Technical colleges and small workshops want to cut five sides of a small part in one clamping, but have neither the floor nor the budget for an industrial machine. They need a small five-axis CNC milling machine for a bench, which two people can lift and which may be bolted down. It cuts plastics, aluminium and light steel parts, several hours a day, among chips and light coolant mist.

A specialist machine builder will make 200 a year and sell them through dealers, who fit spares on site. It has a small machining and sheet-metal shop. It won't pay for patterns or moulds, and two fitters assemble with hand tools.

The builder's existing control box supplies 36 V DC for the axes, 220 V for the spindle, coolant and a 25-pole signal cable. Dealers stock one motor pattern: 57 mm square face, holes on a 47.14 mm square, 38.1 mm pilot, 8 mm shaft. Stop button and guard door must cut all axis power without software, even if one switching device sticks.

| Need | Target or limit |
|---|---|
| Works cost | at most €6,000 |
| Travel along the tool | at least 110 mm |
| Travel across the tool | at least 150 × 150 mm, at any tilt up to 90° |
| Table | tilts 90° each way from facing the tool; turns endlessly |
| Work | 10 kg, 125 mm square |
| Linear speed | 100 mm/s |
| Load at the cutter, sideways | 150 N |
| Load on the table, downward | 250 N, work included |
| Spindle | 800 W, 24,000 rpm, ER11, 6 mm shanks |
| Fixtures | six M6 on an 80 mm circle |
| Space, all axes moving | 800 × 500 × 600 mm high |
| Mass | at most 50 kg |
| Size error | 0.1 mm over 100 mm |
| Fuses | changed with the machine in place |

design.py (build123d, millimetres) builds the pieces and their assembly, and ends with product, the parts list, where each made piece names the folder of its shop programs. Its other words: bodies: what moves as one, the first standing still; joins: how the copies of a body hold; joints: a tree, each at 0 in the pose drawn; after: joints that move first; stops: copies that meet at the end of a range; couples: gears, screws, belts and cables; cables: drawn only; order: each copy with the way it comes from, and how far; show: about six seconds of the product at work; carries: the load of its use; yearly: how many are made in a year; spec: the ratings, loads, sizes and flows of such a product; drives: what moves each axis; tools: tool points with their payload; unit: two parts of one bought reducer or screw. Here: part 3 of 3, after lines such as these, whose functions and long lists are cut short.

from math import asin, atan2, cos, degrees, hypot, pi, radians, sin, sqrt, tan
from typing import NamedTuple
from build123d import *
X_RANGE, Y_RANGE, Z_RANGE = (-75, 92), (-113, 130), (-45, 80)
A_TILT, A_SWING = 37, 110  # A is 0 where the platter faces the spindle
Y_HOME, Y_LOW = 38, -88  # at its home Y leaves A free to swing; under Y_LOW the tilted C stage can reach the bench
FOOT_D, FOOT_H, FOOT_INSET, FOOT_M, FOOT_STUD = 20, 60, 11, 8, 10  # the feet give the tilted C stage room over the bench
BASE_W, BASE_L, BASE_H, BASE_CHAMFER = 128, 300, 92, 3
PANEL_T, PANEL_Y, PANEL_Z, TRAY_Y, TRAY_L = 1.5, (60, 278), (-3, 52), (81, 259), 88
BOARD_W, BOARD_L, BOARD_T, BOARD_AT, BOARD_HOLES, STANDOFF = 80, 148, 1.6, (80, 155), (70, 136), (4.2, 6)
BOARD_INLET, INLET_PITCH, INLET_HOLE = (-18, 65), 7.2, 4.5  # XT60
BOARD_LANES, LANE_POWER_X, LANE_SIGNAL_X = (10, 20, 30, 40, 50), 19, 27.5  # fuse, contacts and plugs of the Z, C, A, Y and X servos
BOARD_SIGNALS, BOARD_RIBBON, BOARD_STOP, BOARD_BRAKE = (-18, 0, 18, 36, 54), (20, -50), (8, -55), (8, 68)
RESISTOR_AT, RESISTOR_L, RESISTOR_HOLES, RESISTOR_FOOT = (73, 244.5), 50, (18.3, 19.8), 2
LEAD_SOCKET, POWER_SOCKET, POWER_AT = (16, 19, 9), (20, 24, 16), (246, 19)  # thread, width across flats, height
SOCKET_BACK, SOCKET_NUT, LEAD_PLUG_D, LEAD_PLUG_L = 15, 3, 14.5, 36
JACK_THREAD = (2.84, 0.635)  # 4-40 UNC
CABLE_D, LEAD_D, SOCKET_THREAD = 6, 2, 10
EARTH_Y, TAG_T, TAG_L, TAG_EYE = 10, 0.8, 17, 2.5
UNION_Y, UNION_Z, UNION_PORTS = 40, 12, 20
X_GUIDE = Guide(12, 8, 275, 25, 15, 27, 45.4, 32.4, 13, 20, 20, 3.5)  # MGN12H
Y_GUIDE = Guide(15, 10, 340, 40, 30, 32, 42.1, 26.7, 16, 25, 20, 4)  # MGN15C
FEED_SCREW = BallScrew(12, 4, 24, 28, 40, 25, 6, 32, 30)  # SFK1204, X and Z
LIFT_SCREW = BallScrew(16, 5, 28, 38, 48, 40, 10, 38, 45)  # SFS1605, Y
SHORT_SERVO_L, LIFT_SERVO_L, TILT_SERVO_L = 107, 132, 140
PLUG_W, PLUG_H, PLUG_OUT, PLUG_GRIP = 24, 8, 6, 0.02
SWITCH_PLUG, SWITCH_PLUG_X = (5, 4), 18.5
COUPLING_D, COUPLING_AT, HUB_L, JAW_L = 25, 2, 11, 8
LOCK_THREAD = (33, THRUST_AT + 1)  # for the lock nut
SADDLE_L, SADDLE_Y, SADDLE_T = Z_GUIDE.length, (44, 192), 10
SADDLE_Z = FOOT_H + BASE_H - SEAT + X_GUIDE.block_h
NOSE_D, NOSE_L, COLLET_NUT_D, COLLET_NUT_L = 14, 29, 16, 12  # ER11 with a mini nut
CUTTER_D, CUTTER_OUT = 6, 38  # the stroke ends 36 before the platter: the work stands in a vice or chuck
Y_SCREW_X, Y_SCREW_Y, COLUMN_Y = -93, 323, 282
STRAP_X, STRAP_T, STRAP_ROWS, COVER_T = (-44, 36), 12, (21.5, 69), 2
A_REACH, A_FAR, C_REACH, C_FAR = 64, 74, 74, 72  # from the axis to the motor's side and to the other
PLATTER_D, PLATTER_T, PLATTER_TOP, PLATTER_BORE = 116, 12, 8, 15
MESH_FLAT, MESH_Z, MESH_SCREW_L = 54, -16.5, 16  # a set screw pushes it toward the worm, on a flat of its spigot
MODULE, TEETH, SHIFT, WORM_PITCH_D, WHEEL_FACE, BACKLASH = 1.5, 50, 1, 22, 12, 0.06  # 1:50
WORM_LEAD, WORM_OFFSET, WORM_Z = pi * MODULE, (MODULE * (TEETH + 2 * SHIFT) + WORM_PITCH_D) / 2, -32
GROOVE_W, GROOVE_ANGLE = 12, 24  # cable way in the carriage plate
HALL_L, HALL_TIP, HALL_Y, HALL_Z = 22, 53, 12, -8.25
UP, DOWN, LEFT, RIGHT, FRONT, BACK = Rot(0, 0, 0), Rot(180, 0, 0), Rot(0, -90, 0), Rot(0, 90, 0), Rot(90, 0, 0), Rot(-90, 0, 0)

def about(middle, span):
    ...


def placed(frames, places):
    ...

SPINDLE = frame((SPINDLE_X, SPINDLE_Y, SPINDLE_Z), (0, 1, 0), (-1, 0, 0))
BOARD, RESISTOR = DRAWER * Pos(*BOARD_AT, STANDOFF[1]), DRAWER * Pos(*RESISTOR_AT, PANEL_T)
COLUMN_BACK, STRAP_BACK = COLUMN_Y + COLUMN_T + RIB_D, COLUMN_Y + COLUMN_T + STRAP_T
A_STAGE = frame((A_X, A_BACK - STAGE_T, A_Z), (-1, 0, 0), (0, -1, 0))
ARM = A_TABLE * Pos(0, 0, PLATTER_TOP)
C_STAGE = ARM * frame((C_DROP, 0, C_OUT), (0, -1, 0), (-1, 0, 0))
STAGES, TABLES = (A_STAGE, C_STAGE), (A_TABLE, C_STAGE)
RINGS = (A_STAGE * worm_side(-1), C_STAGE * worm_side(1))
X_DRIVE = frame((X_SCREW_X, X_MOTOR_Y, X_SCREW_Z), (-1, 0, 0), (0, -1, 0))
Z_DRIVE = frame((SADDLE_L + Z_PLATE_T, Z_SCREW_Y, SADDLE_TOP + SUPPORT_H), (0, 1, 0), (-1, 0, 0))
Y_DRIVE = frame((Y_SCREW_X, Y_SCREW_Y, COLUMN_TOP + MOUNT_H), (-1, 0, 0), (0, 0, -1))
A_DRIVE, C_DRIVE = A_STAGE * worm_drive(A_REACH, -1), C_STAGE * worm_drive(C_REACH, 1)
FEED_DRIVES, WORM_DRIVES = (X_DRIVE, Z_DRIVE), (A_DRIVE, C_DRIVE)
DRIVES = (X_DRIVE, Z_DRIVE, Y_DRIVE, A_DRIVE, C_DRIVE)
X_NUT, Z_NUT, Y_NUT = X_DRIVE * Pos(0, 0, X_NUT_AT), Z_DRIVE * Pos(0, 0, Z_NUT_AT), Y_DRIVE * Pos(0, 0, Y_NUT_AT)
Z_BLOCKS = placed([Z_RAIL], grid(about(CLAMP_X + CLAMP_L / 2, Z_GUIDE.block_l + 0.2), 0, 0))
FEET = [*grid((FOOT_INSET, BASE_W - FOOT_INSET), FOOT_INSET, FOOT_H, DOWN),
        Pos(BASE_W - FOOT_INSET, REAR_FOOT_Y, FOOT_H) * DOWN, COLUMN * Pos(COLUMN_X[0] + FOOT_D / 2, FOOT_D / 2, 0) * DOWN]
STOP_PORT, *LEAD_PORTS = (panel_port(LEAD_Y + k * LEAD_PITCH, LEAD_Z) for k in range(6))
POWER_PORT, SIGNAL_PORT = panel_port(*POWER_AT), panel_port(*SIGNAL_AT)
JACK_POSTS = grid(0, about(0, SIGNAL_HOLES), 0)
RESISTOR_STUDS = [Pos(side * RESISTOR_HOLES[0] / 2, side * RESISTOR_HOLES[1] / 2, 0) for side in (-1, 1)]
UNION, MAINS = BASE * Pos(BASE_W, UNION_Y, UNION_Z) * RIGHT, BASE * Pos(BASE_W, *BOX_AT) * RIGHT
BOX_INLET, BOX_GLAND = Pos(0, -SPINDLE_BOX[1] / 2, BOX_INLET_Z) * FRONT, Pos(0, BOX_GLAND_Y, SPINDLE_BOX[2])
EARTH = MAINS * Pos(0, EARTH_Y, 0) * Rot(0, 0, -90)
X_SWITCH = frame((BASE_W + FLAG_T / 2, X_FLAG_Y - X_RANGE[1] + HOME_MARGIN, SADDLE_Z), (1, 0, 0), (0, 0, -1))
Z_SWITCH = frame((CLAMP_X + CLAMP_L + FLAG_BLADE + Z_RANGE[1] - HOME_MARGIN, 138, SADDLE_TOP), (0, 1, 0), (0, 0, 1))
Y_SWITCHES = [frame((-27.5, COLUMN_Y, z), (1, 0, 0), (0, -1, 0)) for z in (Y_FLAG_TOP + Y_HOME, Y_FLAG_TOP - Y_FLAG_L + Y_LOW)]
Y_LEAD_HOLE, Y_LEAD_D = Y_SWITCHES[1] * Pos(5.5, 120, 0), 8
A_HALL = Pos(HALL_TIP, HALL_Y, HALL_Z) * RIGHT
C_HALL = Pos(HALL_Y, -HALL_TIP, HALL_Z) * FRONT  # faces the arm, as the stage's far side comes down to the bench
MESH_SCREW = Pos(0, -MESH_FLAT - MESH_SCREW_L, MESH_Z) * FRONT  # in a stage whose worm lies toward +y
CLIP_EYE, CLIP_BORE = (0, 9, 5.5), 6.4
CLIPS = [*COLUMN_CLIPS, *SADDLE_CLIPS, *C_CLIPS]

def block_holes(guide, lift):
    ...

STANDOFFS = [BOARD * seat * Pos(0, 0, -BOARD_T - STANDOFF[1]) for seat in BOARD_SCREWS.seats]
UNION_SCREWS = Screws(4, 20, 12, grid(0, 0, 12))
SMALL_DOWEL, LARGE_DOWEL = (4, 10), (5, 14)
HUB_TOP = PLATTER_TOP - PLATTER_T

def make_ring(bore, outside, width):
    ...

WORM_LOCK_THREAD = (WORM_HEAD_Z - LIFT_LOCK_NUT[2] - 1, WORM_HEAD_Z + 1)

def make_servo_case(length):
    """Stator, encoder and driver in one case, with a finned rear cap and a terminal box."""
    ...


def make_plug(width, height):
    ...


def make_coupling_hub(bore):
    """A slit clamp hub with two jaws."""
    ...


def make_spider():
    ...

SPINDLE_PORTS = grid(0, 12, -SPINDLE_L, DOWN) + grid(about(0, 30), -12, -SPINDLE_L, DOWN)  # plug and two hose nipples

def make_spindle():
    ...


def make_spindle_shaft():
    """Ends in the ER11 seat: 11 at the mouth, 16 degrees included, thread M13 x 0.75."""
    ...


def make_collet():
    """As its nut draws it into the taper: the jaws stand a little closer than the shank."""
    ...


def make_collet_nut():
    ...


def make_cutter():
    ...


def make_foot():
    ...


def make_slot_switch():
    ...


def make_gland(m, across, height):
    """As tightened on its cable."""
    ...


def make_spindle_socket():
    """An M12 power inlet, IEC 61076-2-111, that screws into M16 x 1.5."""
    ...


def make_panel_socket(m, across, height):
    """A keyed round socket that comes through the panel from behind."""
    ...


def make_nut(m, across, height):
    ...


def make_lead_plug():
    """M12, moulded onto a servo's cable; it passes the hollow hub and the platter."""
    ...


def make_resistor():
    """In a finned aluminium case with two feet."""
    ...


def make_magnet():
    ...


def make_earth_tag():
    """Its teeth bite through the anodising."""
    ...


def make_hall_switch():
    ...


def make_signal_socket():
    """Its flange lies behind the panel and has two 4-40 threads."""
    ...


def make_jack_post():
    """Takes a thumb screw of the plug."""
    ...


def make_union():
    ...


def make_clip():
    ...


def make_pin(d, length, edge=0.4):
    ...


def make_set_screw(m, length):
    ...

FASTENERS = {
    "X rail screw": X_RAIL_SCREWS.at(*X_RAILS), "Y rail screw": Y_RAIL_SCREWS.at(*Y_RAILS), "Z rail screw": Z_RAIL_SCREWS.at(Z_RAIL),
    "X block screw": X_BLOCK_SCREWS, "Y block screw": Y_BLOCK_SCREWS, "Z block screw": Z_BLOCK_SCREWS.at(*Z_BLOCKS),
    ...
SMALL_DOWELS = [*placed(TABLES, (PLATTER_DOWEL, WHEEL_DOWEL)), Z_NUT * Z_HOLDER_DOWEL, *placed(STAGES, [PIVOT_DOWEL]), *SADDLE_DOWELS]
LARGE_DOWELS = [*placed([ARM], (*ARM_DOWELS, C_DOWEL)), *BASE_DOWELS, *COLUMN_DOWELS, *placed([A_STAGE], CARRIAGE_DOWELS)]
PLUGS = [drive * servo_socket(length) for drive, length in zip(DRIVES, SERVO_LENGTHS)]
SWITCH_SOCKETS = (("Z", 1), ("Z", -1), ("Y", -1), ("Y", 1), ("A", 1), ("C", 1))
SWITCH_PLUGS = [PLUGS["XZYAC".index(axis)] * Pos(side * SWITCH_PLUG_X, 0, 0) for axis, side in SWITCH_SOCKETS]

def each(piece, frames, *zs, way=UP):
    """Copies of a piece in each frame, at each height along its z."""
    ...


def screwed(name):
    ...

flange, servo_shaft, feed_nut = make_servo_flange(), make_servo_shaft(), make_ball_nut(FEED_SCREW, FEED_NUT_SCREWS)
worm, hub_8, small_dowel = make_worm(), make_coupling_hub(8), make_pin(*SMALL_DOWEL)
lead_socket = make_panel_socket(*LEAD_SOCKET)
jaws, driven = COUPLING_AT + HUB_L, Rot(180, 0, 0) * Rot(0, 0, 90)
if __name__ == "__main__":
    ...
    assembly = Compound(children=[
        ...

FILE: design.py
        Z_DRIVE * flange,  # Black servo flange-1
        *each(servo_shaft, (X_DRIVE, Z_DRIVE, C_DRIVE)),  # Servo shaft
        Y_DRIVE * make_servo_case(LIFT_SERVO_L),  # Lift servo case-1
        Y_DRIVE * flange,  # Lift servo flange-1
        Y_DRIVE * servo_shaft,  # Lift servo shaft-1
        A_DRIVE * make_servo_case(TILT_SERVO_L),  # Tilt servo case-1
        A_DRIVE * flange,  # Tilt servo flange-1
        A_DRIVE * servo_shaft,  # Tilt servo shaft-1
        *each(make_plug(PLUG_W, PLUG_H), PLUGS),  # Servo plug
        *each(make_plug(*SWITCH_PLUG), SWITCH_PLUGS),  # Switch plug
        *each(hub_8, DRIVES, jaws),  # Motor hub
        *each(make_spider(), DRIVES, jaws),  # Spider
        *each(make_coupling_hub(6), FEED_DRIVES, jaws + JAW_L, way=driven),  # Feed screw hub
        *each(make_coupling_hub(10), [Y_DRIVE], jaws + JAW_L, way=driven),  # Lift screw hub
        *each(hub_8, WORM_DRIVES, jaws + JAW_L, way=driven),  # Worm hub
        # spindle
        SPINDLE * make_spindle(),  # Spindle-1
        SPINDLE * make_spindle_shaft(),  # Spindle shaft-1
        SPINDLE * make_collet(),  # Collet-1
        SPINDLE * make_collet_nut(),  # Collet nut-1
        SPINDLE * make_cutter(),  # Cutter-1
        # switches, sockets and fittings
        *each(make_foot(), FEET),  # Foot
        *each(make_slot_switch(), (X_SWITCH, Z_SWITCH, *Y_SWITCHES)),  # Slot switch
        *each(make_hall_switch(), (A_STAGE * A_HALL, C_STAGE * C_HALL)),  # Hall switch
        *each(make_magnet(), TABLES, HUB_TOP),  # Magnet
        MAINS * BOX_GLAND * make_gland(16, 19, 25),  # Large gland-1
        MAINS * BOX_INLET * make_spindle_socket(),  # Spindle socket-1
        POWER_PORT * make_panel_socket(*POWER_SOCKET),  # Power socket-1
        POWER_PORT * make_nut(*POWER_SOCKET[:2], SOCKET_NUT),  # Power socket nut-1
        STOP_PORT * lead_socket,  # Stop socket-1
        *each(lead_socket, LEAD_PORTS),  # Lead socket
        *each(make_nut(*LEAD_SOCKET[:2], SOCKET_NUT), (STOP_PORT, *LEAD_PORTS)),  # Socket nut
        *each(make_lead_plug(), LEAD_PORTS),  # Lead plug
        SIGNAL_PORT * make_signal_socket(),  # Signal socket-1
        *each(make_jack_post(), placed([SIGNAL_PORT], JACK_POSTS)),  # Socket screw
        *each(make_ring(3, *STANDOFF), STANDOFFS),  # Standoff
        RESISTOR * make_resistor(),  # Brake resistor-1
        *each(make_ring(0, 3, 10), placed([RESISTOR], RESISTOR_STUDS), -PANEL_T),  # Resistor stud
        *each(make_nut(3, 5.5, 2.4), placed([RESISTOR], RESISTOR_STUDS), RESISTOR_FOOT),  # Resistor nut
        EARTH * make_earth_tag(),  # Earth tag-1
        UNION * make_union(),  # Coolant union-1
        *each(make_clip(), CLIPS),  # Cable clip
        # dowels and screws
        *each(small_dowel, SMALL_DOWELS, -SMALL_DOWEL[1] / 2),  # Small dowel
        *each(make_pin(*LARGE_DOWEL, 0.5), LARGE_DOWELS, -LARGE_DOWEL[1] / 2),  # Large dowel
        *each(make_set_screw(4, MESH_SCREW_L), placed(RINGS, [MESH_SCREW])),  # Mesh screw
        *screwed("X rail screw"),  # X rail screw
        *screwed("Y rail screw"),  # Y rail screw
        *screwed("Z rail screw"),  # Z rail screw
        *screwed("X block screw"),  # X block screw
        *screwed("Y block screw"),  # Y block screw
        *screwed("Z block screw"),  # Z block screw
        *screwed("Feed nut screw"),  # Feed nut screw
        *screwed("Lift nut screw"),  # Lift nut screw
        *screwed("X holder screw"),  # X holder screw
        *screwed("Y holder screw"),  # Y holder screw
        *screwed("Z holder screw"),  # Z holder screw
        *screwed("Fixed support screw"),  # Fixed support screw
        *screwed("Floating support screw"),  # Floating support screw
        *screwed("Cap screw"),  # Cap screw
        *screwed("Motor plate screw"),  # Motor plate screw
        *screwed("Motor screw"),  # Motor screw
        *screwed("Pinch screw"),  # Pinch screw
        *screwed("Base strap screw"),  # Base strap screw
        *screwed("Column strap screw"),  # Column strap screw
        *screwed("Heel screw"),  # Heel screw
        *screwed("Rib screw"),  # Rib screw
        *screwed("Column cover screw"),  # Column cover screw
        *screwed("Bay cover screw"),  # Bay cover screw
        *screwed("Y foot screw"),  # Y foot screw
        *screwed("Mount screw"),  # Mount screw
        *screwed("Y housing screw"),  # Y housing screw
        *screwed("Carriage screw"),  # Carriage screw
        *screwed("A housing screw"),  # A housing screw
        *screwed("Bracket screw"),  # Bracket screw
        *screwed("Front plate screw"),  # Front plate screw
        *screwed("Ring screw"),  # Ring screw
        *screwed("Wheel screw"),  # Wheel screw
        *screwed("Platter screw"),  # Platter screw
        *screwed("Arm screw"),  # Arm screw
        *screwed("C housing screw"),  # C housing screw
        *screwed("Board screw"),  # Board screw
        *screwed("Switch screw"),  # Switch screw
        *screwed("Flag screw"),  # Flag screw
        *screwed("Box screw"),  # Box screw
        *screwed("Union screw"),  # Union screw
        *screwed("Clip screw"),  # Clip screw
        *screwed("Earth screw"),  # Earth screw
    ])


# ---------------------------------------------------------------- product


def some(name, *numbers):
    return [f"{name}-{n}" for n in numbers or (1,)]


def share(name, k=0, of=1):
    """The copies of a screw: all of them, or the k-th of equal shares."""
    count = len(FASTENERS[name].seats) // of
    return some(name, *range(k * count + 1, (k + 1) * count + 1))


def xyz(vector):
    return [round(v, 4) + 0 for v in vector]


def point(place, *at):
    return xyz((place * Pos(*at or (0, 0, 0))).position)


def heading(place, *way):
    return xyz((place * Pos(*way or (0, 0, 1))).position - place.position)


def made(folder, material, finish):
    return {"folder": folder, "material": material, "finish": finish}


def bought(name, finish, grams, material="steel", threads=()):
    return {"bought": name, "finish": finish, "material": material, "grams": grams, **({"threads": list(threads)} if threads else {})}


def thread(male, d, pitch, z0, z1, place=Location()):
    return {"male": male, "d": d, "pitch": pitch, "from": point(place, 0, 0, z0), "to": point(place, 0, 0, z1)}


def bearing(name, designation, grams):
    return {f"{name} {side}": bought(designation, "steel", round(grams * part)) for side, part in (("inner", 0.35), ("outer", 0.65))}


ALUMINIUM, STEEL, SHEET, THIN_STEEL = "aluminium 6061-T6", "steel C45", "aluminium 5052-H32", "steel DC01"
ANODISED, BLACKENED, BLACK, BRIGHT = "black anodised", "blackened steel", "#262626 paint", "aluminium"
SHORT_SERVO = "integrated servo motor 57 mm, 36 V 5.5 A, 1 N m, 1500 rpm, with encoder and driver, short case"
LIFT_SERVO = "integrated servo motor 57 mm, 36 V 5.5 A, 1 N m, 1500 rpm, with encoder, driver and power-off brake"
TILT_SERVO = "integrated servo motor 57 mm, 36 V 5.5 A, 1 N m, 1500 rpm, with encoder and driver, long case"
MOTOR_SPINDLE = "water-cooled spindle motor 65 x 195, 220 V 800 W, 400 Hz, 24000 rpm, ER11"
WORM_SET = f"matched worm set, module {MODULE}, 1:{TEETH}, centres {WORM_OFFSET:g}, quality 6"
LARGE_PAIR = "sealed angular-contact ball bearing 7001 AC-2RS P5 DB, 12 x 28 x 8, of a matched pair with light preload"
ball_screw_name = lambda axis, screw: f"ball screw {screw.d} x {screw.lead} C7 with flanged nut, ends machined for {axis}"
lock_thread = lambda m: [thread(True, m, 1, *LOCK_THREAD)]
LEAD_THREADS = [thread(True, 16, 1.5, 0, LEAD_SOCKET[2]), thread(False, 12, 1, LEAD_SOCKET[2], 0)]
block_threads = lambda guide: [thread(False, 3, 0.5, 0, -guide.thread, place) for place in block_holes(guide, 0)]

PIECES = {
    **{name: made(name.lower().replace(" ", "_"), ALUMINIUM, ANODISED) for name in (
        "Base", "Spindle clamp", "X motor plate", "Z motor plate", "X nut holder", "Y nut holder", "Z nut holder", "Y motor mount", "Y bearing housing",
        "Y bearing sleeve", "Y foot support", "A housing", "C housing", "A front plate", "C front plate", "Worm cap", "Worm bracket", "Spindle box")},
    **{name: made(name.lower().replace(" ", "_"), STEEL, BLACKENED) for name in (
        "Column", "Corner strap", "Column rib", "Saddle", "Fixed support", "Support cap", "Floating support", "Clamp ring", "Hub", "Platter", "Arm",
        "Y carriage plate")},
    **{name: made(name.lower().replace(" ", "_"), THIN_STEEL, BLACKENED) for name in ("X flag", "Y flag", "Z flag")},
    "Bay cover": made("bay_cover", SHEET, ANODISED),
    "Column cover": made("column_cover", SHEET, ANODISED),
    "Interface board": made("interface_board", "FR4", "green plastic"),
    "Worm": bought(f"worm of a {WORM_SET}: 16MnCr5, hardened, flanks and journals ground, ends machined", "steel", 265,
                   threads=[thread(True, 12, 1, *WORM_LOCK_THREAD)]),
    "Worm wheel": bought(f"wheel of a {WORM_SET}: CuSn12Ni, throated, bored and drilled", "bronze", 540, "phosphor bronze"),
    "X rail": bought("linear guide rail MGN12 x 275", "stainless steel", 180),
    "Y rail": bought("linear guide rail MGN15 x 340", "stainless steel", 360),
    "Z rail": bought("linear guide rail EGR20 x 229", "stainless steel", 480),
    "X block": bought("linear guide ball block MGN12H, preloaded", "steel", 54, threads=block_threads(X_GUIDE)),
    "Y block": bought("linear guide ball block MGN15C, preloaded", "steel", 59, threads=block_threads(Y_GUIDE)),
    "Z block": bought("linear guide ball block EGW20SB, preloaded", BLACKENED, 190),
    "X ball screw": bought(ball_screw_name("X", FEED_SCREW), "stainless steel", 195, threads=lock_thread(8)),
    "Z ball screw": bought(ball_screw_name("Z", FEED_SCREW), "stainless steel", 160, threads=lock_thread(8)),
    "Y ball screw": bought(ball_screw_name("Y", LIFT_SCREW), "stainless steel", 490, threads=lock_thread(12)),
    "X ball nut": bought(ball_screw_name("X", FEED_SCREW), "steel", 90),
    "Z ball nut": bought(ball_screw_name("Z", FEED_SCREW), "steel", 90),
    "Y ball nut": bought(ball_screw_name("Y", LIFT_SCREW), BLACKENED, 190),
    "Feed lock nut": bought("shaft lock nut M8 x 1, 14 x 6.5, with set screw", BLACKENED, 5, threads=[thread(False, 8, 1, 0, -6.5)]),
    **{name: bought("shaft lock nut M12 x 1, 19 x 8, with set screw", BLACKENED, 10, threads=[thread(False, 12, 1, 0, -8)])
       for name in ("Lift lock nut", "Worm lock nut")},
    "Feed circlip": {"bought": "DIN6799 5", "finish": BLACKENED},
    "Lift circlip": {"bought": "DIN6799 8", "finish": BLACKENED},
    "Feed buffer": bought("polyurethane buffer ring 20 x 26 x 5, 90 ShA", "black rubber", 1, "polyurethane rubber"),
    "Lift buffer": bought("polyurethane buffer ring 23 x 28 x 5, 90 ShA", "black rubber", 1, "polyurethane rubber"),
    **bearing("Feed bearing", "sealed angular-contact ball bearing 708 AC-2RS P5 DF, 8 x 22 x 7, of a matched pair with light preload", 12),
    **bearing("Lift bearing", LARGE_PAIR, 21),
    **bearing("Worm bearing", LARGE_PAIR, 21),
    "Needle cup": bought("drawn-cup needle bearing BK1210, closed end, 12 x 16 x 10", "steel", 5),
    **bearing("Roller bearing", "crossed-roller bearing RAU7008 C0, 70 x 86 x 8", 100),  # its fits take up its play; its outer ring is not split, as the clamp ring is open
    **bearing("Tail bearing", "sealed ball bearing 626-2RS, 6 x 19 x 6", 8),
    **bearing("Foot bearing", "sealed ball bearing 6900-2RS, 10 x 22 x 6", 10),
    "Worm shim": bought("shim ring DIN 988, 20 x 28, 0.3 to 0.7 to suit", "steel", 1),
    "Hub seal": bought("rotary shaft lip seal with dust lip, 75 x 85 x 5, NBR", "black rubber", 9, "rubber NBR"),
    "Tube seal": bought("rotary shaft lip seal 25 x 32 x 4, NBR", "black rubber", 2, "rubber NBR"),
    "Worm seal": bought("rotary shaft lip seal 10 x 19 x 5, NBR", "black rubber", 2, "rubber NBR"),
    "Servo case": bought(SHORT_SERVO, BLACK, 950, "aluminium"),
    "Servo flange": bought(SHORT_SERVO, BRIGHT, 120, "aluminium"),
    "Black servo flange": bought(SHORT_SERVO, BLACK, 120, "aluminium"),
    "Servo shaft": bought(SHORT_SERVO, "steel", 27),
    "Lift servo case": bought(LIFT_SERVO, BLACK, 1350, "aluminium"),
    "Lift servo flange": bought(LIFT_SERVO, BRIGHT, 120, "aluminium"),
    "Lift servo shaft": bought(LIFT_SERVO, "steel", 27),
    "Tilt servo case": bought(TILT_SERVO, BLACK, 1350, "aluminium"),
    "Tilt servo flange": bought(TILT_SERVO, BRIGHT, 120, "aluminium"),
    "Tilt servo shaft": bought(TILT_SERVO, "steel", 27),
    "Servo plug": bought("keyed, latching plug of the servo, 2 x 12 A and 7 signal poles", "black plastic", 5, "PA6"),
    "Switch plug": bought("keyed, latching plug, 3 poles", "black plastic", 1, "PA6"),
    **{name: bought(f"clamp hub of a jaw coupling D25 L30, bore {bore}", BRIGHT, 15, "aluminium")
       for name, bore in (("Motor hub", 8), ("Feed screw hub", 6), ("Lift screw hub", 10), ("Worm hub", 8))},
    "Spider": bought("spider of a jaw coupling D25, 98 ShA", "#c01824 plastic", 2, "TPU"),
    "Spindle": bought(MOTOR_SPINDLE, "stainless steel", 2650),
    "Spindle shaft": bought(MOTOR_SPINDLE, "stainless steel", 68, threads=[thread(True, 13, 0.75, NOSE_L - 4, NOSE_L - 13)]),
    "Collet": bought("spring collet ER11, 6 mm", "steel", 5),
    "Collet nut": bought("collet nut ER11 mini, M13 x 0.75", "stainless steel", 7, threads=[thread(False, 13, 0.75, NOSE_L - COLLET_NUT_L, NOSE_L - 3)]),
    "Cutter": bought("HSS-Co end mill 6 x 58, two flutes", "stainless steel", 11),
    "Foot": bought("steel spacer foot 20 x 60, M8 x 10 stud and M8 x 10 bore", BLACKENED, 147,
                   threads=[thread(True, FOOT_M, 1.25, 0, -FOOT_STUD), thread(False, FOOT_M, 1.25, FOOT_H, FOOT_H - FOOT_STUD)]),
    "Slot switch": bought("slotted photoelectric switch 5 to 24 V, NPN, with lead", "black plastic", 3, "PBT-GF30"),
    "Hall switch": bought("omnipolar Hall switch in M5 barrel, 3 mT, 5 to 24 V, NPN, with lead", BLACKENED, 4, threads=[thread(True, 5, 0.8, 0, HALL_L - 2.5)]),
    "Magnet": bought("flexible neodymium magnet strip 5 x 2 x 157", "black rubber", 8, "rubber NBR"),
    "Large gland": {"bought": "GLAND M16", "finish": "black plastic"},
    "Power socket": bought("round panel inlet, size 21, 2 poles, 63 V 30 A, IP67", "nickel", 35, "brass", [thread(True, 20, 1.5, 0, POWER_SOCKET[2])]),
    "Power socket nut": bought("panel nut M20 x 1.5", "nickel", 5, "brass", [thread(False, 20, 1.5, 0, SOCKET_NUT)]),
    "Stop socket": bought("round panel socket, size 16, 10 poles, 60 V 3 A, IP67, with wires and plug", "nickel", 22, "brass", LEAD_THREADS[:1]),
    "Lead socket": bought("panel socket M12 hybrid, 2 x 12 A and 7 signal poles, IP67, with wires and plugs", "nickel", 25, "brass", LEAD_THREADS),
    "Socket nut": bought("panel nut M16 x 1.5", "nickel", 3, "brass", [thread(False, 16, 1.5, 0, SOCKET_NUT)]),
    "Lead plug": bought("moulded plug M12 hybrid, 2 x 12 A and 7 signal poles", "black plastic", 12, "TPU", [thread(True, 12, 1, 0, LEAD_SOCKET[2])]),
    "Spindle socket": bought("panel inlet M12, S-coded, 3 poles and earth, 630 V 12 A, IP67", "nickel", 20, "brass",
                             [thread(True, 16, 1.5, 0, -SOCKET_THREAD)]),
    "Signal socket": bought("D-sub socket, 25 poles, with 4-40 inserts and ribbon cable", "nickel", 15,
                            threads=[thread(False, *JACK_THREAD, -PANEL_T, -PANEL_T - 5, post) for post in JACK_POSTS]),
    "Socket screw": bought("jack post for a D-sub, 4-40 UNC x 6", "nickel", 1, "brass", [thread(True, *JACK_THREAD, 0, -6)]),
    "Brake resistor": bought("wirewound resistor in aluminium case, 33 ohm 25 W", BRIGHT, 14, "aluminium"),
    "Standoff": {"bought": "STANDOFF M3x6"},
    "Resistor stud": {"bought": "STUD M3x10"},
    "Resistor nut": {"bought": "ISO4032 M3"},
    "Mesh screw": {"bought": f"ISO4026 M4x{MESH_SCREW_L}", "finish": BLACKENED},
    "Earth tag": bought("toothed ring terminal M4 for 1 mm2", "nickel", 1, "brass"),
    "Coolant union": bought("twin push-in elbow union for 6 mm hose", "black plastic", 12, "PBT-GF30"),
    "Cable clip": bought("screw-down cable clip for 6 mm, M4", "black plastic", 1, "PA6"),
    "Small dowel": {"bought": "ISO2338 4x10"},
    "Large dowel": {"bought": "ISO2338 5x14"},
    **{name: {"bought": f"{s.standard} M{s.m}x{s.length}", "finish": "stainless steel" if "rail" in name or name == "Motor screw" else BLACKENED}
       for name, s in FASTENERS.items()},
}


def pair(name, side, *numbers):
    return some(f"{name} {side}", *numbers)


def both(name, *numbers):
    return pair(name, "inner", *numbers) + pair(name, "outer", *numbers)


# What belongs to each drive, in the order of DRIVES: case, flange, shaft, and the hub on the driven shaft
SERVOS = {
    "X": ("Servo case-1", "Servo flange-1", "Servo shaft-1", "Feed screw hub-1"),
    "Z": ("Servo case-2", "Black servo flange-1", "Servo shaft-2", "Feed screw hub-2"),
    "Y": ("Lift servo case-1", "Lift servo flange-1", "Lift servo shaft-1", "Lift screw hub-1"),
    "A": ("Tilt servo case-1", "Tilt servo flange-1", "Tilt servo shaft-1", "Worm hub-1"),
    "C": ("Servo case-3", "Servo flange-2", "Servo shaft-3", "Worm hub-2")}
NUMBER = {axis: k + 1 for k, axis in enumerate(SERVOS)}
DRIVEN = {"X": "X ball screw-1", "Z": "Z ball screw-1", "Y": "Y ball screw-1", "A": "Worm-1", "C": "Worm-2"}


def plugs(axis):
    return [f"Servo plug-{NUMBER[axis]}", *(f"Switch plug-{k}" for k, (servo, _) in enumerate(SWITCH_SOCKETS, 1) if servo == axis)]


def stator(axis):
    return [*SERVOS[axis][:2], *plugs(axis), *share("Motor screw", NUMBER[axis] - 1, 5)]


def rotor(axis):
    return [DRIVEN[axis], *SERVOS[axis][2:], f"Motor hub-{NUMBER[axis]}", f"Spider-{NUMBER[axis]}"]


def feed_rotor(axis, n):
    return [*rotor(axis), *pair("Feed bearing", "inner", 2 * n - 1, 2 * n), f"Tail bearing inner-{n}", f"Feed lock nut-{n}", f"Feed circlip-{n}"]


def gear_case(axis, n):
    shared = ("Clamp ring", "Worm cap", "Worm shim", "Worm bracket", "Roller bearing outer", "Needle cup",
              "Hub seal", "Tube seal", "Worm seal", "Hall switch", "Mesh screw")
    return [f"{axis} housing-1", f"{axis} front plate-1", *(f"{name}-{n}" for name in shared), f"Small dowel-{5 + n}",
            *pair("Worm bearing", "outer", 2 * n - 1, 2 * n), *stator(axis),
            *(c for name in ("Bracket screw", "Front plate screw", "Ring screw") for c in share(name, n - 1, 2))]


def table(n):
    return [*(f"{name}-{n}" for name in ("Hub", "Platter", "Worm wheel", "Roller bearing inner", "Magnet")), *some("Small dowel", 2 * n - 1, 2 * n),
            *share("Wheel screw", n - 1, 2), *share("Platter screw", n - 1, 2)]


BODIES = {
    "frame": ["Base-1", "Column-1"],
    "saddle": ["Saddle-1", *some("X block", 1, 2, 3, 4), *share("X block screw"), "X nut holder-1",
               "X ball nut-1", *share("X holder screw"), *share("Feed nut screw", 0, 2),
               "Z rail-1", *share("Z rail screw"), "Fixed support-2", "Support cap-2", "Floating support-2",
               *some("Feed buffer", 2, 4), *pair("Feed bearing", "outer", 3, 4),
               "Tail bearing outer-2", "Z motor plate-1", *stator("Z"), *some("Slot switch", 1, 2), *some("Switch screw", 1, 2, 3, 4),
               *some("Cable clip", 5, 6, 7, 8), *some("Clip screw", 5, 6, 7, 8), *some("Small dowel", 8, 9),
               *(c for name in ("Fixed support screw", "Floating support screw", "Cap screw", "Motor plate screw") for c in share(name, 1, 2))],
    "head": ["Spindle clamp-1", "Spindle-1", *some("Z block", 1, 2), *share("Z block screw"),
             *share("Pinch screw"), "Z nut holder-1", "Z ball nut-1", *share("Z holder screw"),
             *share("Feed nut screw", 1, 2), "Small dowel-5", "Z flag-1", *share("Flag screw", 1, 3)],
    "spindle rotor": ["Spindle shaft-1", "Collet-1", "Collet nut-1", "Cutter-1"],
    "carriage": [*gear_case("A", 1), *some("Y block", 1, 2, 3, 4), *share("Y block screw"), "Y nut holder-1",
                 "Y ball nut-1", *share("Y holder screw"), *share("Lift nut screw"),
                 "Y carriage plate-1", *share("Carriage screw"), *share("A housing screw"), *some("Large dowel", 8, 9), "Y flag-1", *share("Flag screw", 2, 3)],
    "arm": ["Arm-1", *table(1), *share("Arm screw"), *some("Large dowel", 1, 2, 3), *share("C housing screw"),
            *gear_case("C", 2), *some("Cable clip", 9, 10), *some("Clip screw", 9, 10)],
    "table": table(2),
    "X rotor": feed_rotor("X", 1),
    "Z rotor": feed_rotor("Z", 2),
    "Y rotor": [*rotor("Y"), *pair("Lift bearing", "inner", 1, 2), "Foot bearing inner-1", "Lift lock nut-1", "Lift circlip-1"],
    "A rotor": [*rotor("A"), *pair("Worm bearing", "inner", 1, 2), "Worm lock nut-1"],
    "C rotor": [*rotor("C"), *pair("Worm bearing", "inner", 3, 4), "Worm lock nut-2"],
}


def seated(name, n, shaft, housing):
    return [[f"{name} inner-{n}", shaft, "press"], [f"{name} outer-{n}", housing, "press"]]


CLINCHED = some("Standoff", 1, 2, 3, 4, 5, 6) + some("Resistor stud", 1, 2)

JOINS = [
    ["Spindle-1", "Spindle clamp-1", "clamp"],
    ["Cutter-1", "Collet-1", "clamp"],  # the nut closes the collet by drawing it into the taper
    *(j for n in (1, 2) for j in seated("Lift bearing", n, DRIVEN["Y"], "Y bearing housing-1")), ["Foot bearing inner-1", DRIVEN["Y"], "press"],
    ["Lift buffer-1", "Y bearing housing-1", "glue"], ["Lift buffer-2", "Y foot support-1", "glue"],
    *([copy, holder, "press"] for holder, copies in (
        ("Spindle clamp-1", some("Small dowel", 5)), ("Saddle-1", some("Small dowel", 8, 9)), ("Arm-1", some("Large dowel", 1, 2, 3)),
        ("Base-1", some("Large dowel", 4, 5)), ("Column-1", some("Large dowel", 6, 7)), ("Y carriage plate-1", some("Large dowel", 8, 9)),
        ("Bay cover-1", CLINCHED)) for copy in copies)]
for axis, (case, _, shaft, hub) in SERVOS.items():
    JOINS += [[f"Motor hub-{NUMBER[axis]}", shaft, "clamp"], [hub, DRIVEN[axis], "clamp"]]  # each hub has its own M3 screw, which is not drawn
    JOINS += [[plug, case, "press"] for plug in plugs(axis)]  # each plug is held by its latch
for n, (feed, rotary) in enumerate(("XA", "ZC"), 1):
    for k in (2 * n - 1, 2 * n):
        JOINS += [*seated("Feed bearing", k, DRIVEN[feed], f"Fixed support-{n}"), [f"Worm bearing inner-{k}", DRIVEN[rotary], "press"],
                  [f"Small dowel-{k}", f"Hub-{n}", "press"]]
    JOINS += [[f"Tail bearing inner-{n}", DRIVEN[feed], "press"], *seated("Roller bearing", n, f"Hub-{n}", f"{rotary} front plate-1"),
              [f"Feed buffer-{n}", f"Fixed support-{n}", "glue"], [f"Feed buffer-{n + 2}", f"Floating support-{n}", "glue"],
              [f"Magnet-{n}", f"Platter-{n}", "glue"], [f"Worm wheel-{n}", f"Hub-{n}", "press"],
              [f"Needle cup-{n}", f"{rotary} housing-1", "press"], [f"Small dowel-{5 + n}", f"{rotary} housing-1", "press"],
              [f"Hub seal-{n}", f"{rotary} front plate-1", "press"], [f"Tube seal-{n}", f"{rotary} housing-1", "press"],
              [f"Worm seal-{n}", f"Worm cap-{n}", "press"]]


def put(copies, place=None, sign=1, travel=60):
    """A step of assembly; the copies come along the z axis of place."""
    step = {"put": [copies] if isinstance(copies, str) else copies}
    return {**step, "from": heading(place, 0, 0, sign), "travel": travel} if place is not None else step


def screw_in(name, k=0, of=1):
    screws = FASTENERS[name]
    return put(share(name, k, of), screws.seats[k * len(screws.seats) // of], travel=screws.length + max(screws.sink, 12) + 2)


def fit_clips(*numbers):
    return [put(some(name, *numbers), CLIPS[numbers[0] - 1], travel=20) for name in ("Cable clip", "Clip screw")]


def group(name, *steps):
    return {"group": name, "steps": list(steps)}


def fit_servo(axis):
    """The motor's hub is clamped on the bench; the servo then plugs into the coupling. Before that of Y comes off, the slide is lowered onto its buffer."""
    n, drive = NUMBER[axis], DRIVES[NUMBER[axis] - 1]
    return [group(f"{axis} servo", put(list(SERVOS[axis][:3])), put(f"Motor hub-{n}", drive, 1, 25)),
            put(f"@{axis} servo", drive, -1), screw_in("Motor screw", n - 1, 5), put(plugs(axis), drive, 1, 10)]


def fit_hub(axis):
    return [put(copy, DRIVES[NUMBER[axis] - 1], -1) for copy in (SERVOS[axis][3], f"Spider-{NUMBER[axis]}")]


def build_feed_screw(axis, n):
    drive = FEED_DRIVES[n - 1]
    return [
        group(f"{axis} fixed support", put(f"Fixed support-{n}"), put(both("Feed bearing", 2 * n), drive, -1),
              put(both("Feed bearing", 2 * n - 1), drive, -1), put(f"Feed buffer-{n}", drive)),
        group(f"{axis} floating support", put(f"Floating support-{n}"), put(f"Feed buffer-{n + 2}", drive, -1)),
        group(f"{axis} screw", put([DRIVEN[axis], f"{axis} ball nut-1"]), put(f"{axis} nut holder-1", drive, 1, 150), screw_in("Feed nut screw", n - 1, 2),
              put(f"@{axis} fixed support", drive, -1), put(f"Feed lock nut-{n}", drive, -1),
              put(f"Support cap-{n}", drive, -1), screw_in("Cap screw", n - 1, 2),
              *fit_hub(axis), put(both("Tail bearing", n), drive), put(f"Feed circlip-{n}", drive * LEFT, 1, 15),
              put(f"@{axis} floating support", drive))]


def mount_feed_screw(axis, n, way):
    return [put(f"@{axis} screw", way, 1, 70), screw_in("Fixed support screw", n - 1, 2), screw_in("Floating support screw", n - 1, 2)]


def build_stage(axis, n):
    """The front plate with bearing, hub and wheel; the worm with its bearing pair; and the worm's cap."""
    stage, drive = STAGES[n - 1], WORM_DRIVES[n - 1]
    return [
        group(f"{axis} spindle", put(f"{axis} front plate-1"), put(both("Roller bearing", n), stage, -1),
              put(f"Clamp ring-{n}", stage, -1), screw_in("Ring screw", n - 1, 2),
              put(f"Hub seal-{n}", stage), put(f"Hub-{n}", stage), put(f"Small dowel-{2 * n}", stage, -1),
              put(f"Worm wheel-{n}", stage, -1), screw_in("Wheel screw", n - 1, 2),
              put(f"Small dowel-{2 * n - 1}", stage), put(f"Hall switch-{n}", stage * (A_HALL, C_HALL)[n - 1])),
        group(f"{axis} worm", put(f"Worm-{n}"), put(both("Worm bearing", 2 * n), drive, -1), put(both("Worm bearing", 2 * n - 1), drive, -1),
              put(f"Worm lock nut-{n}", drive, -1)),
        group(f"{axis} worm cap", put(f"Worm cap-{n}"), put(f"Worm seal-{n}", drive)),
        group(f"{axis} platter", put(f"Platter-{n}"), put(f"Magnet-{n}", stage, -1))]


def close_stage(axis, n):
    """The front plate's screws are tightened last, when the set screw has brought the backlash to 0.02 at the tightest tooth"""
    stage, drive = STAGES[n - 1], WORM_DRIVES[n - 1]
    return [put(f"{axis} housing-1"), put([f"Tube seal-{n}", f"Small dowel-{5 + n}"], stage), put(f"Needle cup-{n}", drive, 1, 25),
            put(f"@{axis} spindle", stage, 1, 40), screw_in("Front plate screw", n - 1, 2),
            {**put(f"@{axis} worm", drive, -1, 140), "lead": WORM_LEAD, "at": point(drive)}, put(f"Mesh screw-{n}", RINGS[n - 1] * MESH_SCREW, 1, 50),
            put(f"Worm shim-{n}", drive, -1), put(f"@{axis} worm cap", drive, -1),
            put(f"Worm bracket-{n}", drive, -1), screw_in("Bracket screw", n - 1, 2), *fit_hub(axis), *fit_servo(axis),
            put(f"@{axis} platter", stage, 1, 20), screw_in("Platter screw", n - 1, 2)]


ORDER = [
    # base, with its drawer and the spindle's box
    put("Base-1"), put(some("Foot", 1, 2, 3), DOWN, 1, 12), put(some("Large dowel", 4, 5), BACK),
    group("drawer", put("Bay cover-1"), put(CLINCHED, DOWN, 1, 15), put(["Interface board-1", "Brake resistor-1"], UP), screw_in("Board screw"),
          put(some("Resistor nut", 1, 2), UP, 1, 15),
          put(["Power socket-1", "Stop socket-1", *some("Lead socket", 1, 2, 3, 4, 5)], LEFT, 1, 20), put("Signal socket-1", LEFT, 1, 8),
          put(["Power socket nut-1", *some("Socket nut", 1, 2, 3, 4, 5, 6), *some("Socket screw", 1, 2)], RIGHT, 1, 20)),
    put("@drawer", RIGHT, 1, 100), screw_in("Bay cover screw"),
    put(["Earth tag-1", "Coolant union-1", "X flag-1"], RIGHT), screw_in("Earth screw"), screw_in("Union screw"), screw_in("Flag screw", 0, 3),
    group("spindle box", put("Spindle box-1"), put("Spindle socket-1", FRONT), put("Large gland-1", RIGHT)), put("@spindle box", RIGHT), screw_in("Box screw"),
    put(some("X rail", 1, 2), UP), screw_in("X rail screw"), put(some("X block", 2, 4), FRONT, 1, 190), put(some("X block", 1, 3), FRONT, 1, 140),

    # column and Y screw
    group("Y bearings", put("Y bearing housing-1"), put(both("Lift bearing", 2), UP), put(both("Lift bearing", 1), UP), put("Lift buffer-1", DOWN)),
    group("Y foot", put("Y foot support-1"), put("Lift buffer-2", UP)),
    group("Y screw", put([DRIVEN["Y"], "Y ball nut-1"]), put("Y nut holder-1", DOWN, 1, 180),
          screw_in("Lift nut screw"), put("@Y bearings", UP), put("Lift lock nut-1", UP),
          put("Y bearing sleeve-1", UP), *fit_hub("Y"), put("Y motor mount-1", UP), screw_in("Y housing screw"),
          put(both("Foot bearing", 1), DOWN), put("Lift circlip-1", Y_DRIVE * LEFT, 1, 20), put("@Y foot", DOWN)),
    group("column", put("Column-1"), put([*some("Column rib", 1, 2), *some("Large dowel", 6, 7)], BACK), screw_in("Rib screw"),
          put("Foot-4", DOWN), put(some("Y rail", 1, 2), FRONT), screw_in("Y rail screw"),
          put(some("Y block", 1, 3), UP, 1, 240), put(some("Y block", 2, 4), UP, 1, 190), put(some("Slot switch", 3, 4), FRONT), screw_in("Switch screw", 1, 2),
          put("@Y screw", BACK, 1, 100), screw_in("Mount screw"), screw_in("Y foot screw"),
          put("Column cover-1", BACK), screw_in("Column cover screw"), *fit_clips(1, 2, 3, 4)),
    put("@column", LEFT), screw_in("Heel screw"), put("Corner strap-1", BACK), screw_in("Base strap screw"), screw_in("Column strap screw"), *fit_servo("Y"),

    # X and Z slides
    *build_feed_screw("X", 1), *mount_feed_screw("X", 1, UP), put("X motor plate-1", BACK), screw_in("Motor plate screw", 0, 2), *fit_servo("X"),
    group("saddle", put("Saddle-1"), put(["Slot switch-1", *some("Small dowel", 8, 9)], DOWN), screw_in("Switch screw", 0, 4), *fit_clips(5, 6, 7, 8)),
    put("@saddle", UP), screw_in("X block screw"), screw_in("X holder screw"), put(["Z rail-1", "Slot switch-2"], UP),
    screw_in("Z rail screw"), screw_in("Switch screw", 1, 4),
    group("clamp", put("Spindle clamp-1"), put("Z block-1", DOWN), put("Z block-2", DOWN), screw_in("Z block screw"),
          put("Z flag-1", RIGHT), screw_in("Flag screw", 1, 3), put("Small dowel-5", BACK)),
    put("@clamp", LEFT, 1, 160),
    *build_feed_screw("Z", 2), *mount_feed_screw("Z", 2, BACK), screw_in("Z holder screw"),
    put("Z motor plate-1", RIGHT), screw_in("Motor plate screw", 1, 2), *fit_servo("Z"),

    # A and C stages, closed and set on the bench; the C servo's cable is passed through the A hub before that stage goes on; last the spindle and the leads
    group("carriage", put("Y carriage plate-1"), put(some("Large dowel", 8, 9), FRONT), put("Y flag-1", BACK), screw_in("Flag screw", 2, 3)),
    put("@carriage", FRONT), screw_in("Y block screw"), screw_in("Y holder screw"),
    *build_stage("A", 1), group("A stage", *close_stage("A", 1)), put("@A stage", FRONT, 1, 30), screw_in("A housing screw"), screw_in("Carriage screw"),
    *build_stage("C", 2), group("C stage", *close_stage("C", 2), *fit_clips(9, 10)),
    group("arm", put("Arm-1"), put(some("Large dowel", 1, 2), BACK), put("Large dowel-3", FRONT), put("@C stage", FRONT), screw_in("C housing screw")),
    put("@arm", FRONT, 1, 30), screw_in("Arm screw"),
    put(["Spindle-1", "Spindle shaft-1"], RIGHT, 1, 200), screw_in("Pinch screw"), put(some("Lead plug", 1, 2, 3, 4, 5), RIGHT, 1, 15),
    put("Collet-1", LEFT, 1, 20), put("Collet nut-1", LEFT, 1, 15), put("Cutter-1", LEFT, 1, 25),  # the collet is first clipped into its nut
]

MOTOR_TORQUE, MOTOR_PEAK = 1, 2  # N m
FEED_PEAK = 1.2  # N m, the current limit of the X and Z servos: their screws' supports hold 2.1 kN by friction


def slide_drive(axis, screw):
    """A ball screw passes nine tenths of the motor's work."""
    thrust = 2 * pi * 0.9 / (screw.lead / 1000)
    return {"joint": axis, "by": list(SERVOS[axis][:3:2]), "rated": round(MOTOR_TORQUE * thrust, -2),
            "peak": round((MOTOR_PEAK if axis == "Y" else FEED_PEAK) * thrust, -2), "speed": 100, "brake": axis == "Y"}


def rotary_drive(axis):
    """The worm passes 44 % of the motor's work, and locks itself."""
    return {"joint": axis, "by": list(SERVOS[axis][:3:2]), "rated": MOTOR_TORQUE * TEETH * 0.44, "peak": MOTOR_PEAK * TEETH * 0.44, "speed": 41.6}


def hinge(name, on, moves, place, **more):
    return {"name": name, "type": "hinge", "on": on, "moves": moves, "at": point(place), "axis": heading(place), **more}


EAST, WEST, NORTH, RISING, FALLING = (1, 0, 0), (-1, 0, 0), (0, 1, 0), (0, 0, 1), (0, 0, -1)
FLOOR_Z, LANES_X, LOOP_X, LOOP_R = FOOT_H - 11, (47, 65, 83, 101), 235, 22  # the cables' ways; those under the base lie on the bench, 45 lower than drawn
UNDER_SADDLE, BEHIND_COLUMN = SADDLE_Z - CLIP_EYE[2], COLUMN_BACK + COVER_T + CLIP_EYE[2]
GROOVE = A_STAGE * Rot(0, 0, GROOVE_ANGLE)


def via(body, *points, place=Location()):
    """Points of a cable on one body, each a position and a heading in the frame of place."""
    return [[body, point(place, *at), heading(place, *Vector(way).normalized())] for at, way in points]


def clipped(body, number, sign):
    return via(body, (CLIP_EYE, (sign, 0, 0)), place=CLIPS[number - 1])


def plugged(body, plug):
    return via(body, ((0, 0, PLUG_OUT + 3), FALLING), ((0, 0, PLUG_OUT), FALLING), place=plug)


def from_panel(k):
    """From the plug of the C, A, Y or X servo down to the bench, and under the base to its far end."""
    (x, y, z), lane = point(LEAD_PORTS[k + 1], 0, 0, LEAD_PLUG_L), LANES_X[k]
    r = (z - FLOOR_Z) / 2
    return via("frame", ((x, y, z), EAST), ((x + 4 + r, y, z - r), FALLING), ((x, y, FLOOR_Z), WEST), ((lane + LOOP_R, y, FLOOR_Z), WEST),
               ((lane, y + LOOP_R, FLOOR_Z), NORTH), ((lane, BASE_L + 10, FLOOR_Z), NORTH))


def x_loop(clip, start, y0, z0):
    """The slack for the X travel, from the base's rear wall by way of y0 and z0 to a clip under the saddle."""
    (x, y, _), z = point(CLIPS[clip - 1], *CLIP_EYE), UNDER_SADDLE - 2 * LOOP_R
    turn = (LOOP_X + hypot(y - y0, z - z0) / 2, (y + y0) / 2, (z + z0) / 2), (0, y - y0, z - z0)
    return [*via("frame", (start, EAST), ((LOOP_X, y0, z0), EAST), turn, ((LOOP_X, y, z), WEST)),
            *via("saddle", ((x - 8, y, z), WEST), ((x - 8 - LOOP_R, y, z + LOOP_R), RISING), ((x - 8, y, UNDER_SADDLE), EAST)), *clipped("saddle", clip, 1)]


def z_loop(clip, port, length):
    """The slack for the Z travel, from a clip round the saddle's end to the spindle's rear."""
    y, place = CLIPS[clip - 1].position.Y - CLIP_EYE[1], SPINDLE * SPINDLE_PORTS[port]
    return [*via("saddle", ((SADDLE_L + 12, y, UNDER_SADDLE), EAST), ((SADDLE_L + 37, y, UNDER_SADDLE + 25), RISING)),
            *via("head", ((0, 0, 58), FALLING), ((0, 0, length), FALLING), place=place)]


def hose(clip, port):
    start = point(UNION, 0, about(0, UNION_PORTS)[port - 1], UNION_SCREWS.grip)
    return cable(CABLE_D, x_loop(clip, start, point(CLIPS[clip - 1], *CLIP_EYE)[1], UNDER_SADDLE - 4 * LOOP_R), z_loop(clip, port, 8))


def pigtail(d, port, x, y, z):
    """The wires from a socket's back to their plug, which stands z high at x and y on the board."""
    start, end = Vector(point(port, 0, 0, -SOCKET_BACK)), Vector(point(BOARD, x, y, z))
    return cable(d, via("frame", (tuple(start), WEST), (tuple(end), tuple((end - start).normalized() * 2 + Vector(EAST)))))


def y_lead(side):
    """From the upper or lower switch through the column to the back."""
    reach = abs(Y_SWITCHES[side < 0].position.Z - Y_LEAD_HOLE.position.Z) - 3
    way, x = (0, -side, 0), 1.5 * side
    return via("frame", ((x, side * reach, 1.5), way), ((x, side * 20, 1.5), way), ((x, side * 7, 6), way), ((x, 0, -1), FALLING), ((x, 0, -45), FALLING),
               place=Y_LEAD_HOLE)


def cable(d, *parts, finish="black rubber"):
    return {"d": d, "finish": finish, "through": [p for part in parts for p in part]}


# Supply rails. The control box is left out, with its mains fuse, 36 V supply, inverter, pump, stop and start buttons; so is the enclosure with its locked door.
#   36 V 28 A, 55 A for 3 s: power socket, J1, and for each servo a 7.5 A fuse (F1 to F5), a contact of K1 and one of K2, a plug (J11 to J15), its lead socket
#     and its cable with 2 x 1 mm2. A servo has its driver built in, and draws 5.5 A at rated load and 11 A at its peak; all five draw under 6 A in a cut.
#   Braking: above 41 V, U4 and Q1 switch the brake resistor on (F7, J4, 51 W). Y feeds back 22 W when it lowers the full load.
#   Stop: fuse F6, J2, stop socket. Stop button and door switch each have two normally closed contacts, one in the plus of K1 and one in the minus of K2.
#     The force-guided relays hold themselves, and only the start button brings them back, and only if both have dropped. Each one alone cuts all five servos,
#     and opens one of the inverter's two safe-torque-off inputs, with no software between. A pulled plug, a blown fuse or a lost supply does the same.
#     Couplers U2 and U3 give the controller a high level while both relays are in.
#   The Y servo feeds its own brake, which closes when the 36 V goes. Each encoder is read by the driver in its servo's case.
#   5 V 0.5 A: converter U1, behind F6; through J21 to J25 and the servo cables to the step, direction and alarm couplers and the six switches.
#   Step, direction, alarm and switch signals: signal socket, ribbon, J3. Each switch plugs into the nearest servo and goes on in that servo's cable.
#   220 V 4 A, 0 to 400 Hz: inverter, spindle socket, spindle box, gland, spindle. The socket's earth pin has one wire to the spindle and one to the base.
#   Two hoses bring the spindle's coolant from the union.
# The C cable is a torsion cable, good for 360 degrees a metre: it lies loose for 425 mm from hub to column, where A twists it 110 degrees each way.
CABLES = [
    # servos X, Y, A, C and Z
    cable(CABLE_D, from_panel(3), via("frame", ((124, 352, 61), (4, 0, 1)), ((148, 332, 81), (0, -4, 3)), ((124, 311, 95.5), WEST), ((89, 311, 95.5), WEST)),
          plugged("frame", PLUGS[0])),
    cable(CABLE_D, from_panel(2),
          via("frame", ((83, 380, FLOOR_Z), NORTH), ((58, 405, FLOOR_Z), WEST), ((-20, 385, FLOOR_Z), (-3, -2, 0)), ((-66, BEHIND_COLUMN, 115), RISING)),
          clipped("frame", 3, -1), clipped("frame", 4, -1), via("frame", ((Y_SCREW_X, 360.5, 375), RISING)), plugged("frame", PLUGS[2])),
    cable(CABLE_D, from_panel(1),
          via("frame", ((65, 360, 65), NORTH), ((40, 385, 65), WEST), ((-45, 385, 65), WEST), ((-80, 365, 140), RISING), ((-115, BEHIND_COLUMN, 176), WEST)),
          clipped("frame", 2, -1), via("frame", ((-142, BEHIND_COLUMN, 176), WEST), ((-185, 365, 135), (0, 1, -2)), ((-220, 388, 90), WEST)),
          via("carriage", ((-256, 268, 217), (0, -3, 4)), ((-285, 250, 248.5), WEST)), plugged("carriage", PLUGS[3])),
    cable(CABLE_D, from_panel(0),
          via("frame", ((18, 350, 65), (-4, 0, 1)), ((-55, 368, 77), WEST), ((-90, 357, 117), RISING), ((-118, BEHIND_COLUMN, 146), WEST)),
          clipped("frame", 1, -1), via("frame", ((-140, BEHIND_COLUMN, 146), WEST), ((-165, 368, 113), (0, 1, -2)), ((-190, 385, 77), WEST)),
          via("carriage", ((-205, 290, 173), (0, -3, 4))),
          via("carriage", ((A_REACH + 8, 0, -46), WEST), ((19, 0, -46), WEST), ((-1, 0, -26), RISING), place=GROOVE),
          via("arm", ((-1, 0.3, -9.5), RISING), ((18.2, -5.6, 10.5), (52, -16, 0)), ((44, -13.5, 9.5), (52, -16, 0)),
              ((62, -16, 8.5), EAST), ((104.5, -16, 4), EAST), ((124.5, -16, 24), RISING), place=ARM),
          clipped("arm", 10, -1), via("arm", ((16, -12, -55.5), NORTH), ((41.5, 13.5, -55.5), EAST), place=C_STAGE), clipped("arm", 9, 1),
          via("arm", ((80, 13.5, -55.5), EAST), place=C_STAGE), plugged("arm", PLUGS[4])),
    cable(CABLE_D, x_loop(8, point(LEAD_PORTS[0], 0, 0, LEAD_PLUG_L), *point(LEAD_PORTS[0])[1:]), plugged("saddle", PLUGS[1])),
    # spindle and its coolant; in the box, the spindle's cores and the base's earth wire
    cable(CABLE_D, x_loop(6, point(MAINS * BOX_GLAND, 0, 0, -8), *point(MAINS * BOX_GLAND)[1:]), z_loop(6, 0, 14)),
    hose(5, 1), hose(7, 2),
    cable(2.5, via("frame", ((0, 0, -SOCKET_THREAD), FALLING), place=MAINS * BOX_INLET),
          via("frame", ((0, -9, -17), NORTH), ((0, 0, -8), RISING), place=MAINS * BOX_GLAND)),
    cable(2.5, via("frame", ((0, -4, -SOCKET_THREAD), FALLING), place=MAINS * BOX_INLET), via("frame", ((TAG_L, 0, TAG_EYE), WEST), place=EARTH),
          finish="green plastic"),
    # in the drawer: 36 V, stop circuit, the servos' power and signals, ribbon and brake resistor
    pigtail(5, POWER_PORT, *BOARD_INLET, 13), pigtail(3, STOP_PORT, *BOARD_STOP, 14),
    *(pigtail(3, port, LANE_POWER_X, y, 18) for port, y in zip(LEAD_PORTS, BOARD_LANES)),
    *(pigtail(2, port, LANE_SIGNAL_X, y, 9) for port, y in zip(LEAD_PORTS, BOARD_SIGNALS)),
    cable(1, via("frame", ((0, 0, -PANEL_T - 12), FALLING), place=SIGNAL_PORT), via("frame", ((*BOARD_RIBBON, 12), WEST), place=BOARD)),
    *(cable(1.5, via("frame", ((side * RESISTOR_L / 2, 0, 7.5), (side, 0, 0)), ((side * (RESISTOR_L / 2 + 6), -6, 9), (0, -1, 0)),
                     ((side * RESISTOR_L / 2, -12, 12), (-side, 0, 0)), place=RESISTOR),
            via("frame", ((BOARD_BRAKE[0] + 2 * side, BOARD_BRAKE[1], 12), (-side, -1, 0)), place=BOARD)) for side in (-1, 1)),
    # switches: X and Z home, Y home and Y low, A and C home
    cable(LEAD_D, via("saddle", ((BASE_W + 12.5, 50, 161.5), EAST), ((186, 62, 161.5), NORTH), ((186, 170, 161.5), NORTH), ((202, 186.5, 161.5), EAST)),
          plugged("saddle", SWITCH_PLUGS[0])),
    cable(LEAD_D, via("saddle", ((SADDLE_L - 2, 138, 174.5), EAST), ((SADDLE_L + 7, 136, 166), FALLING), ((252, 144, 151), (2, 1, 0))),
          plugged("saddle", SWITCH_PLUGS[1])),
    cable(LEAD_D, y_lead(1), via("frame", ((-30, 348, 230), (-1, 0, 4)), ((-74.5, 360.5, 395), RISING)), plugged("frame", SWITCH_PLUGS[2])),
    cable(LEAD_D, y_lead(-1), via("frame", ((-36, 354, 225), (-1, 0, 2)), ((-100, 369, 365), (-1, 0, 3))), plugged("frame", SWITCH_PLUGS[3])),
    cable(LEAD_D, via("carriage", ((HALL_TIP + HALL_L, HALL_Y, HALL_Z), EAST), ((125, -12.5, -13.5), EAST), place=A_STAGE), plugged("carriage", SWITCH_PLUGS[4])),
    cable(LEAD_D, via("arm", ((0, 0, HALL_L), RISING), place=C_STAGE * C_HALL),
          via("arm", ((20, -83, HALL_Z), EAST), ((70, -83, HALL_Z), EAST), ((78, -83, -16), FALLING), ((78, -83, -45), FALLING),
              ((72, -77, -53), (-1, 1, 0)), ((68, -62, -53), NORTH), ((68, -8, -53), NORTH), ((80, 4, -53), EAST), place=C_STAGE), plugged("arm", SWITCH_PLUGS[5])),
]

product = {
    "name": "Desktop five-axis CNC mill",
    "yearly": 200,
    "pieces": PIECES,
    "bodies": BODIES,
    "joins": JOINS,
    "joints": [
        {"name": "X", "type": "slide", "on": "frame", "moves": "saddle", "at": point(X_NUT), "axis": [0, 1, 0], "range": X_RANGE},
        {"name": "Z", "type": "slide", "on": "saddle", "moves": "head", "at": point(Z_BLOCKS[0]), "axis": [1, 0, 0], "range": Z_RANGE},
        # Y goes down to its buffer only with A at 0. With the C stage tilted it ends at Y_LOW, and past 90 degrees the controller keeps it between 12 and Y_HOME.
        # To stay under 600 high, the controller keeps the top 40 for a table tilted down by 70 degrees or more.
        {"name": "Y", "type": "slide", "on": "frame", "moves": "carriage", "at": point(Y_NUT), "axis": [0, 0, 1], "range": Y_RANGE, "after": {"A": -A_TILT}},
        # With the slides as drawn A is free from -90 to 100 degrees. Beyond that the slides move clear first.
        hinge("A", "carriage", "arm", A_STAGE, range=[-A_SWING - A_TILT, A_SWING - A_TILT], after={"X": X_RANGE[1], "Y": Y_HOME, "Z": Z_RANGE[1]}),
        hinge("C", "arm", "table", C_STAGE),
        hinge("spindle", "head", "spindle rotor", SPINDLE),
        *(hinge(f"{axis} motor", on, f"{axis} rotor", drive) for axis, on, drive in zip(SERVOS, ("frame", "saddle", "frame", "carriage", "arm"), DRIVES)),
    ],
    "stops": [{"joint": axis, "at": end, "between": [f"{axis} ball nut-1", buffer]} for axis, ends, buffers in (
        ("X", X_RANGE, some("Feed buffer", 3, 1)), ("Z", Z_RANGE, some("Feed buffer", 4, 2)), ("Y", Y_RANGE, some("Lift buffer", 2, 1)))
        for end, buffer in zip(ends, buffers)],
    "couples": [
        *({"follows": f"{axis} motor", "drive": axis, "ratio": 360 / screw.lead, "between": [DRIVEN[axis], f"{axis} ball nut-1"], "unit": True}
          for axis, screw in (("X", FEED_SCREW), ("Z", FEED_SCREW), ("Y", LIFT_SCREW))),
        {"follows": "A motor", "drive": "A", "ratio": TEETH, "between": ["Worm-1", "Worm wheel-1"]},
        {"follows": "C motor", "drive": "C", "ratio": -TEETH, "between": ["Worm-2", "Worm wheel-2"]},
    ],
    "drives": [slide_drive("X", FEED_SCREW), slide_drive("Y", LIFT_SCREW), slide_drive("Z", FEED_SCREW), rotary_drive("A"), rotary_drive("C"),
               {"joint": "spindle", "by": ["Spindle-1", "Spindle shaft-1"], "rated": 0.32, "peak": 0.45, "speed": 24000 * 6}],
    "tools": [{"on": "Platter-2", "at": point(C_STAGE, 0, 0, PLATTER_TOP), "payload_kg": 10},
              {"on": "Cutter-1", "at": point(SPINDLE, 0, 0, NOSE_L + CUTTER_OUT), "payload_kg": 0}],
    "cables": CABLES,
    "order": ORDER,
    "show": [
        {"move": {"Z": 60, "Y": 30, "A": -A_TILT, "spindle": 720}, "seconds": 1.3},
        {"move": {"Z": -35, "X": 40, "Y": 0, "C": 90, "spindle": 1440}, "seconds": 1.2},
        {"move": {"X": -40, "Y": 25, "C": 270, "spindle": 2160}, "seconds": 1.3},
        {"move": {"A": 53, "Z": 10, "X": 30, "Y": -20, "C": 360, "spindle": 2880}, "seconds": 1.5},
        {"move": {"A": 0, "Z": 0, "X": 0, "Y": 0, "spindle": 3600}, "seconds": 1.2},
    ],
    "carries": [{"on": ["Platter-2"], "newtons": 98}],
    "spec": {"grams": 47000, "mates": [["X motor plate-1", "NEMA 23"], ["Platter-2", "PCD 80"]],
             "volts": 36,  # of the axes; the spindle has its own 220 V
             "loads": [{"on": "Cutter-1", "newtons": 150, "way": [0, 1, 0], "at": point(SPINDLE, 0, 0, NOSE_L + CUTTER_OUT)},  # peak torque at a 6 mm cutter
                       {"on": "Platter-2", "newtons": 250, "way": [0, 0, -1], "at": point(C_STAGE, 0, 0, PLATTER_TOP)}]},  # that, and the work's weight
}
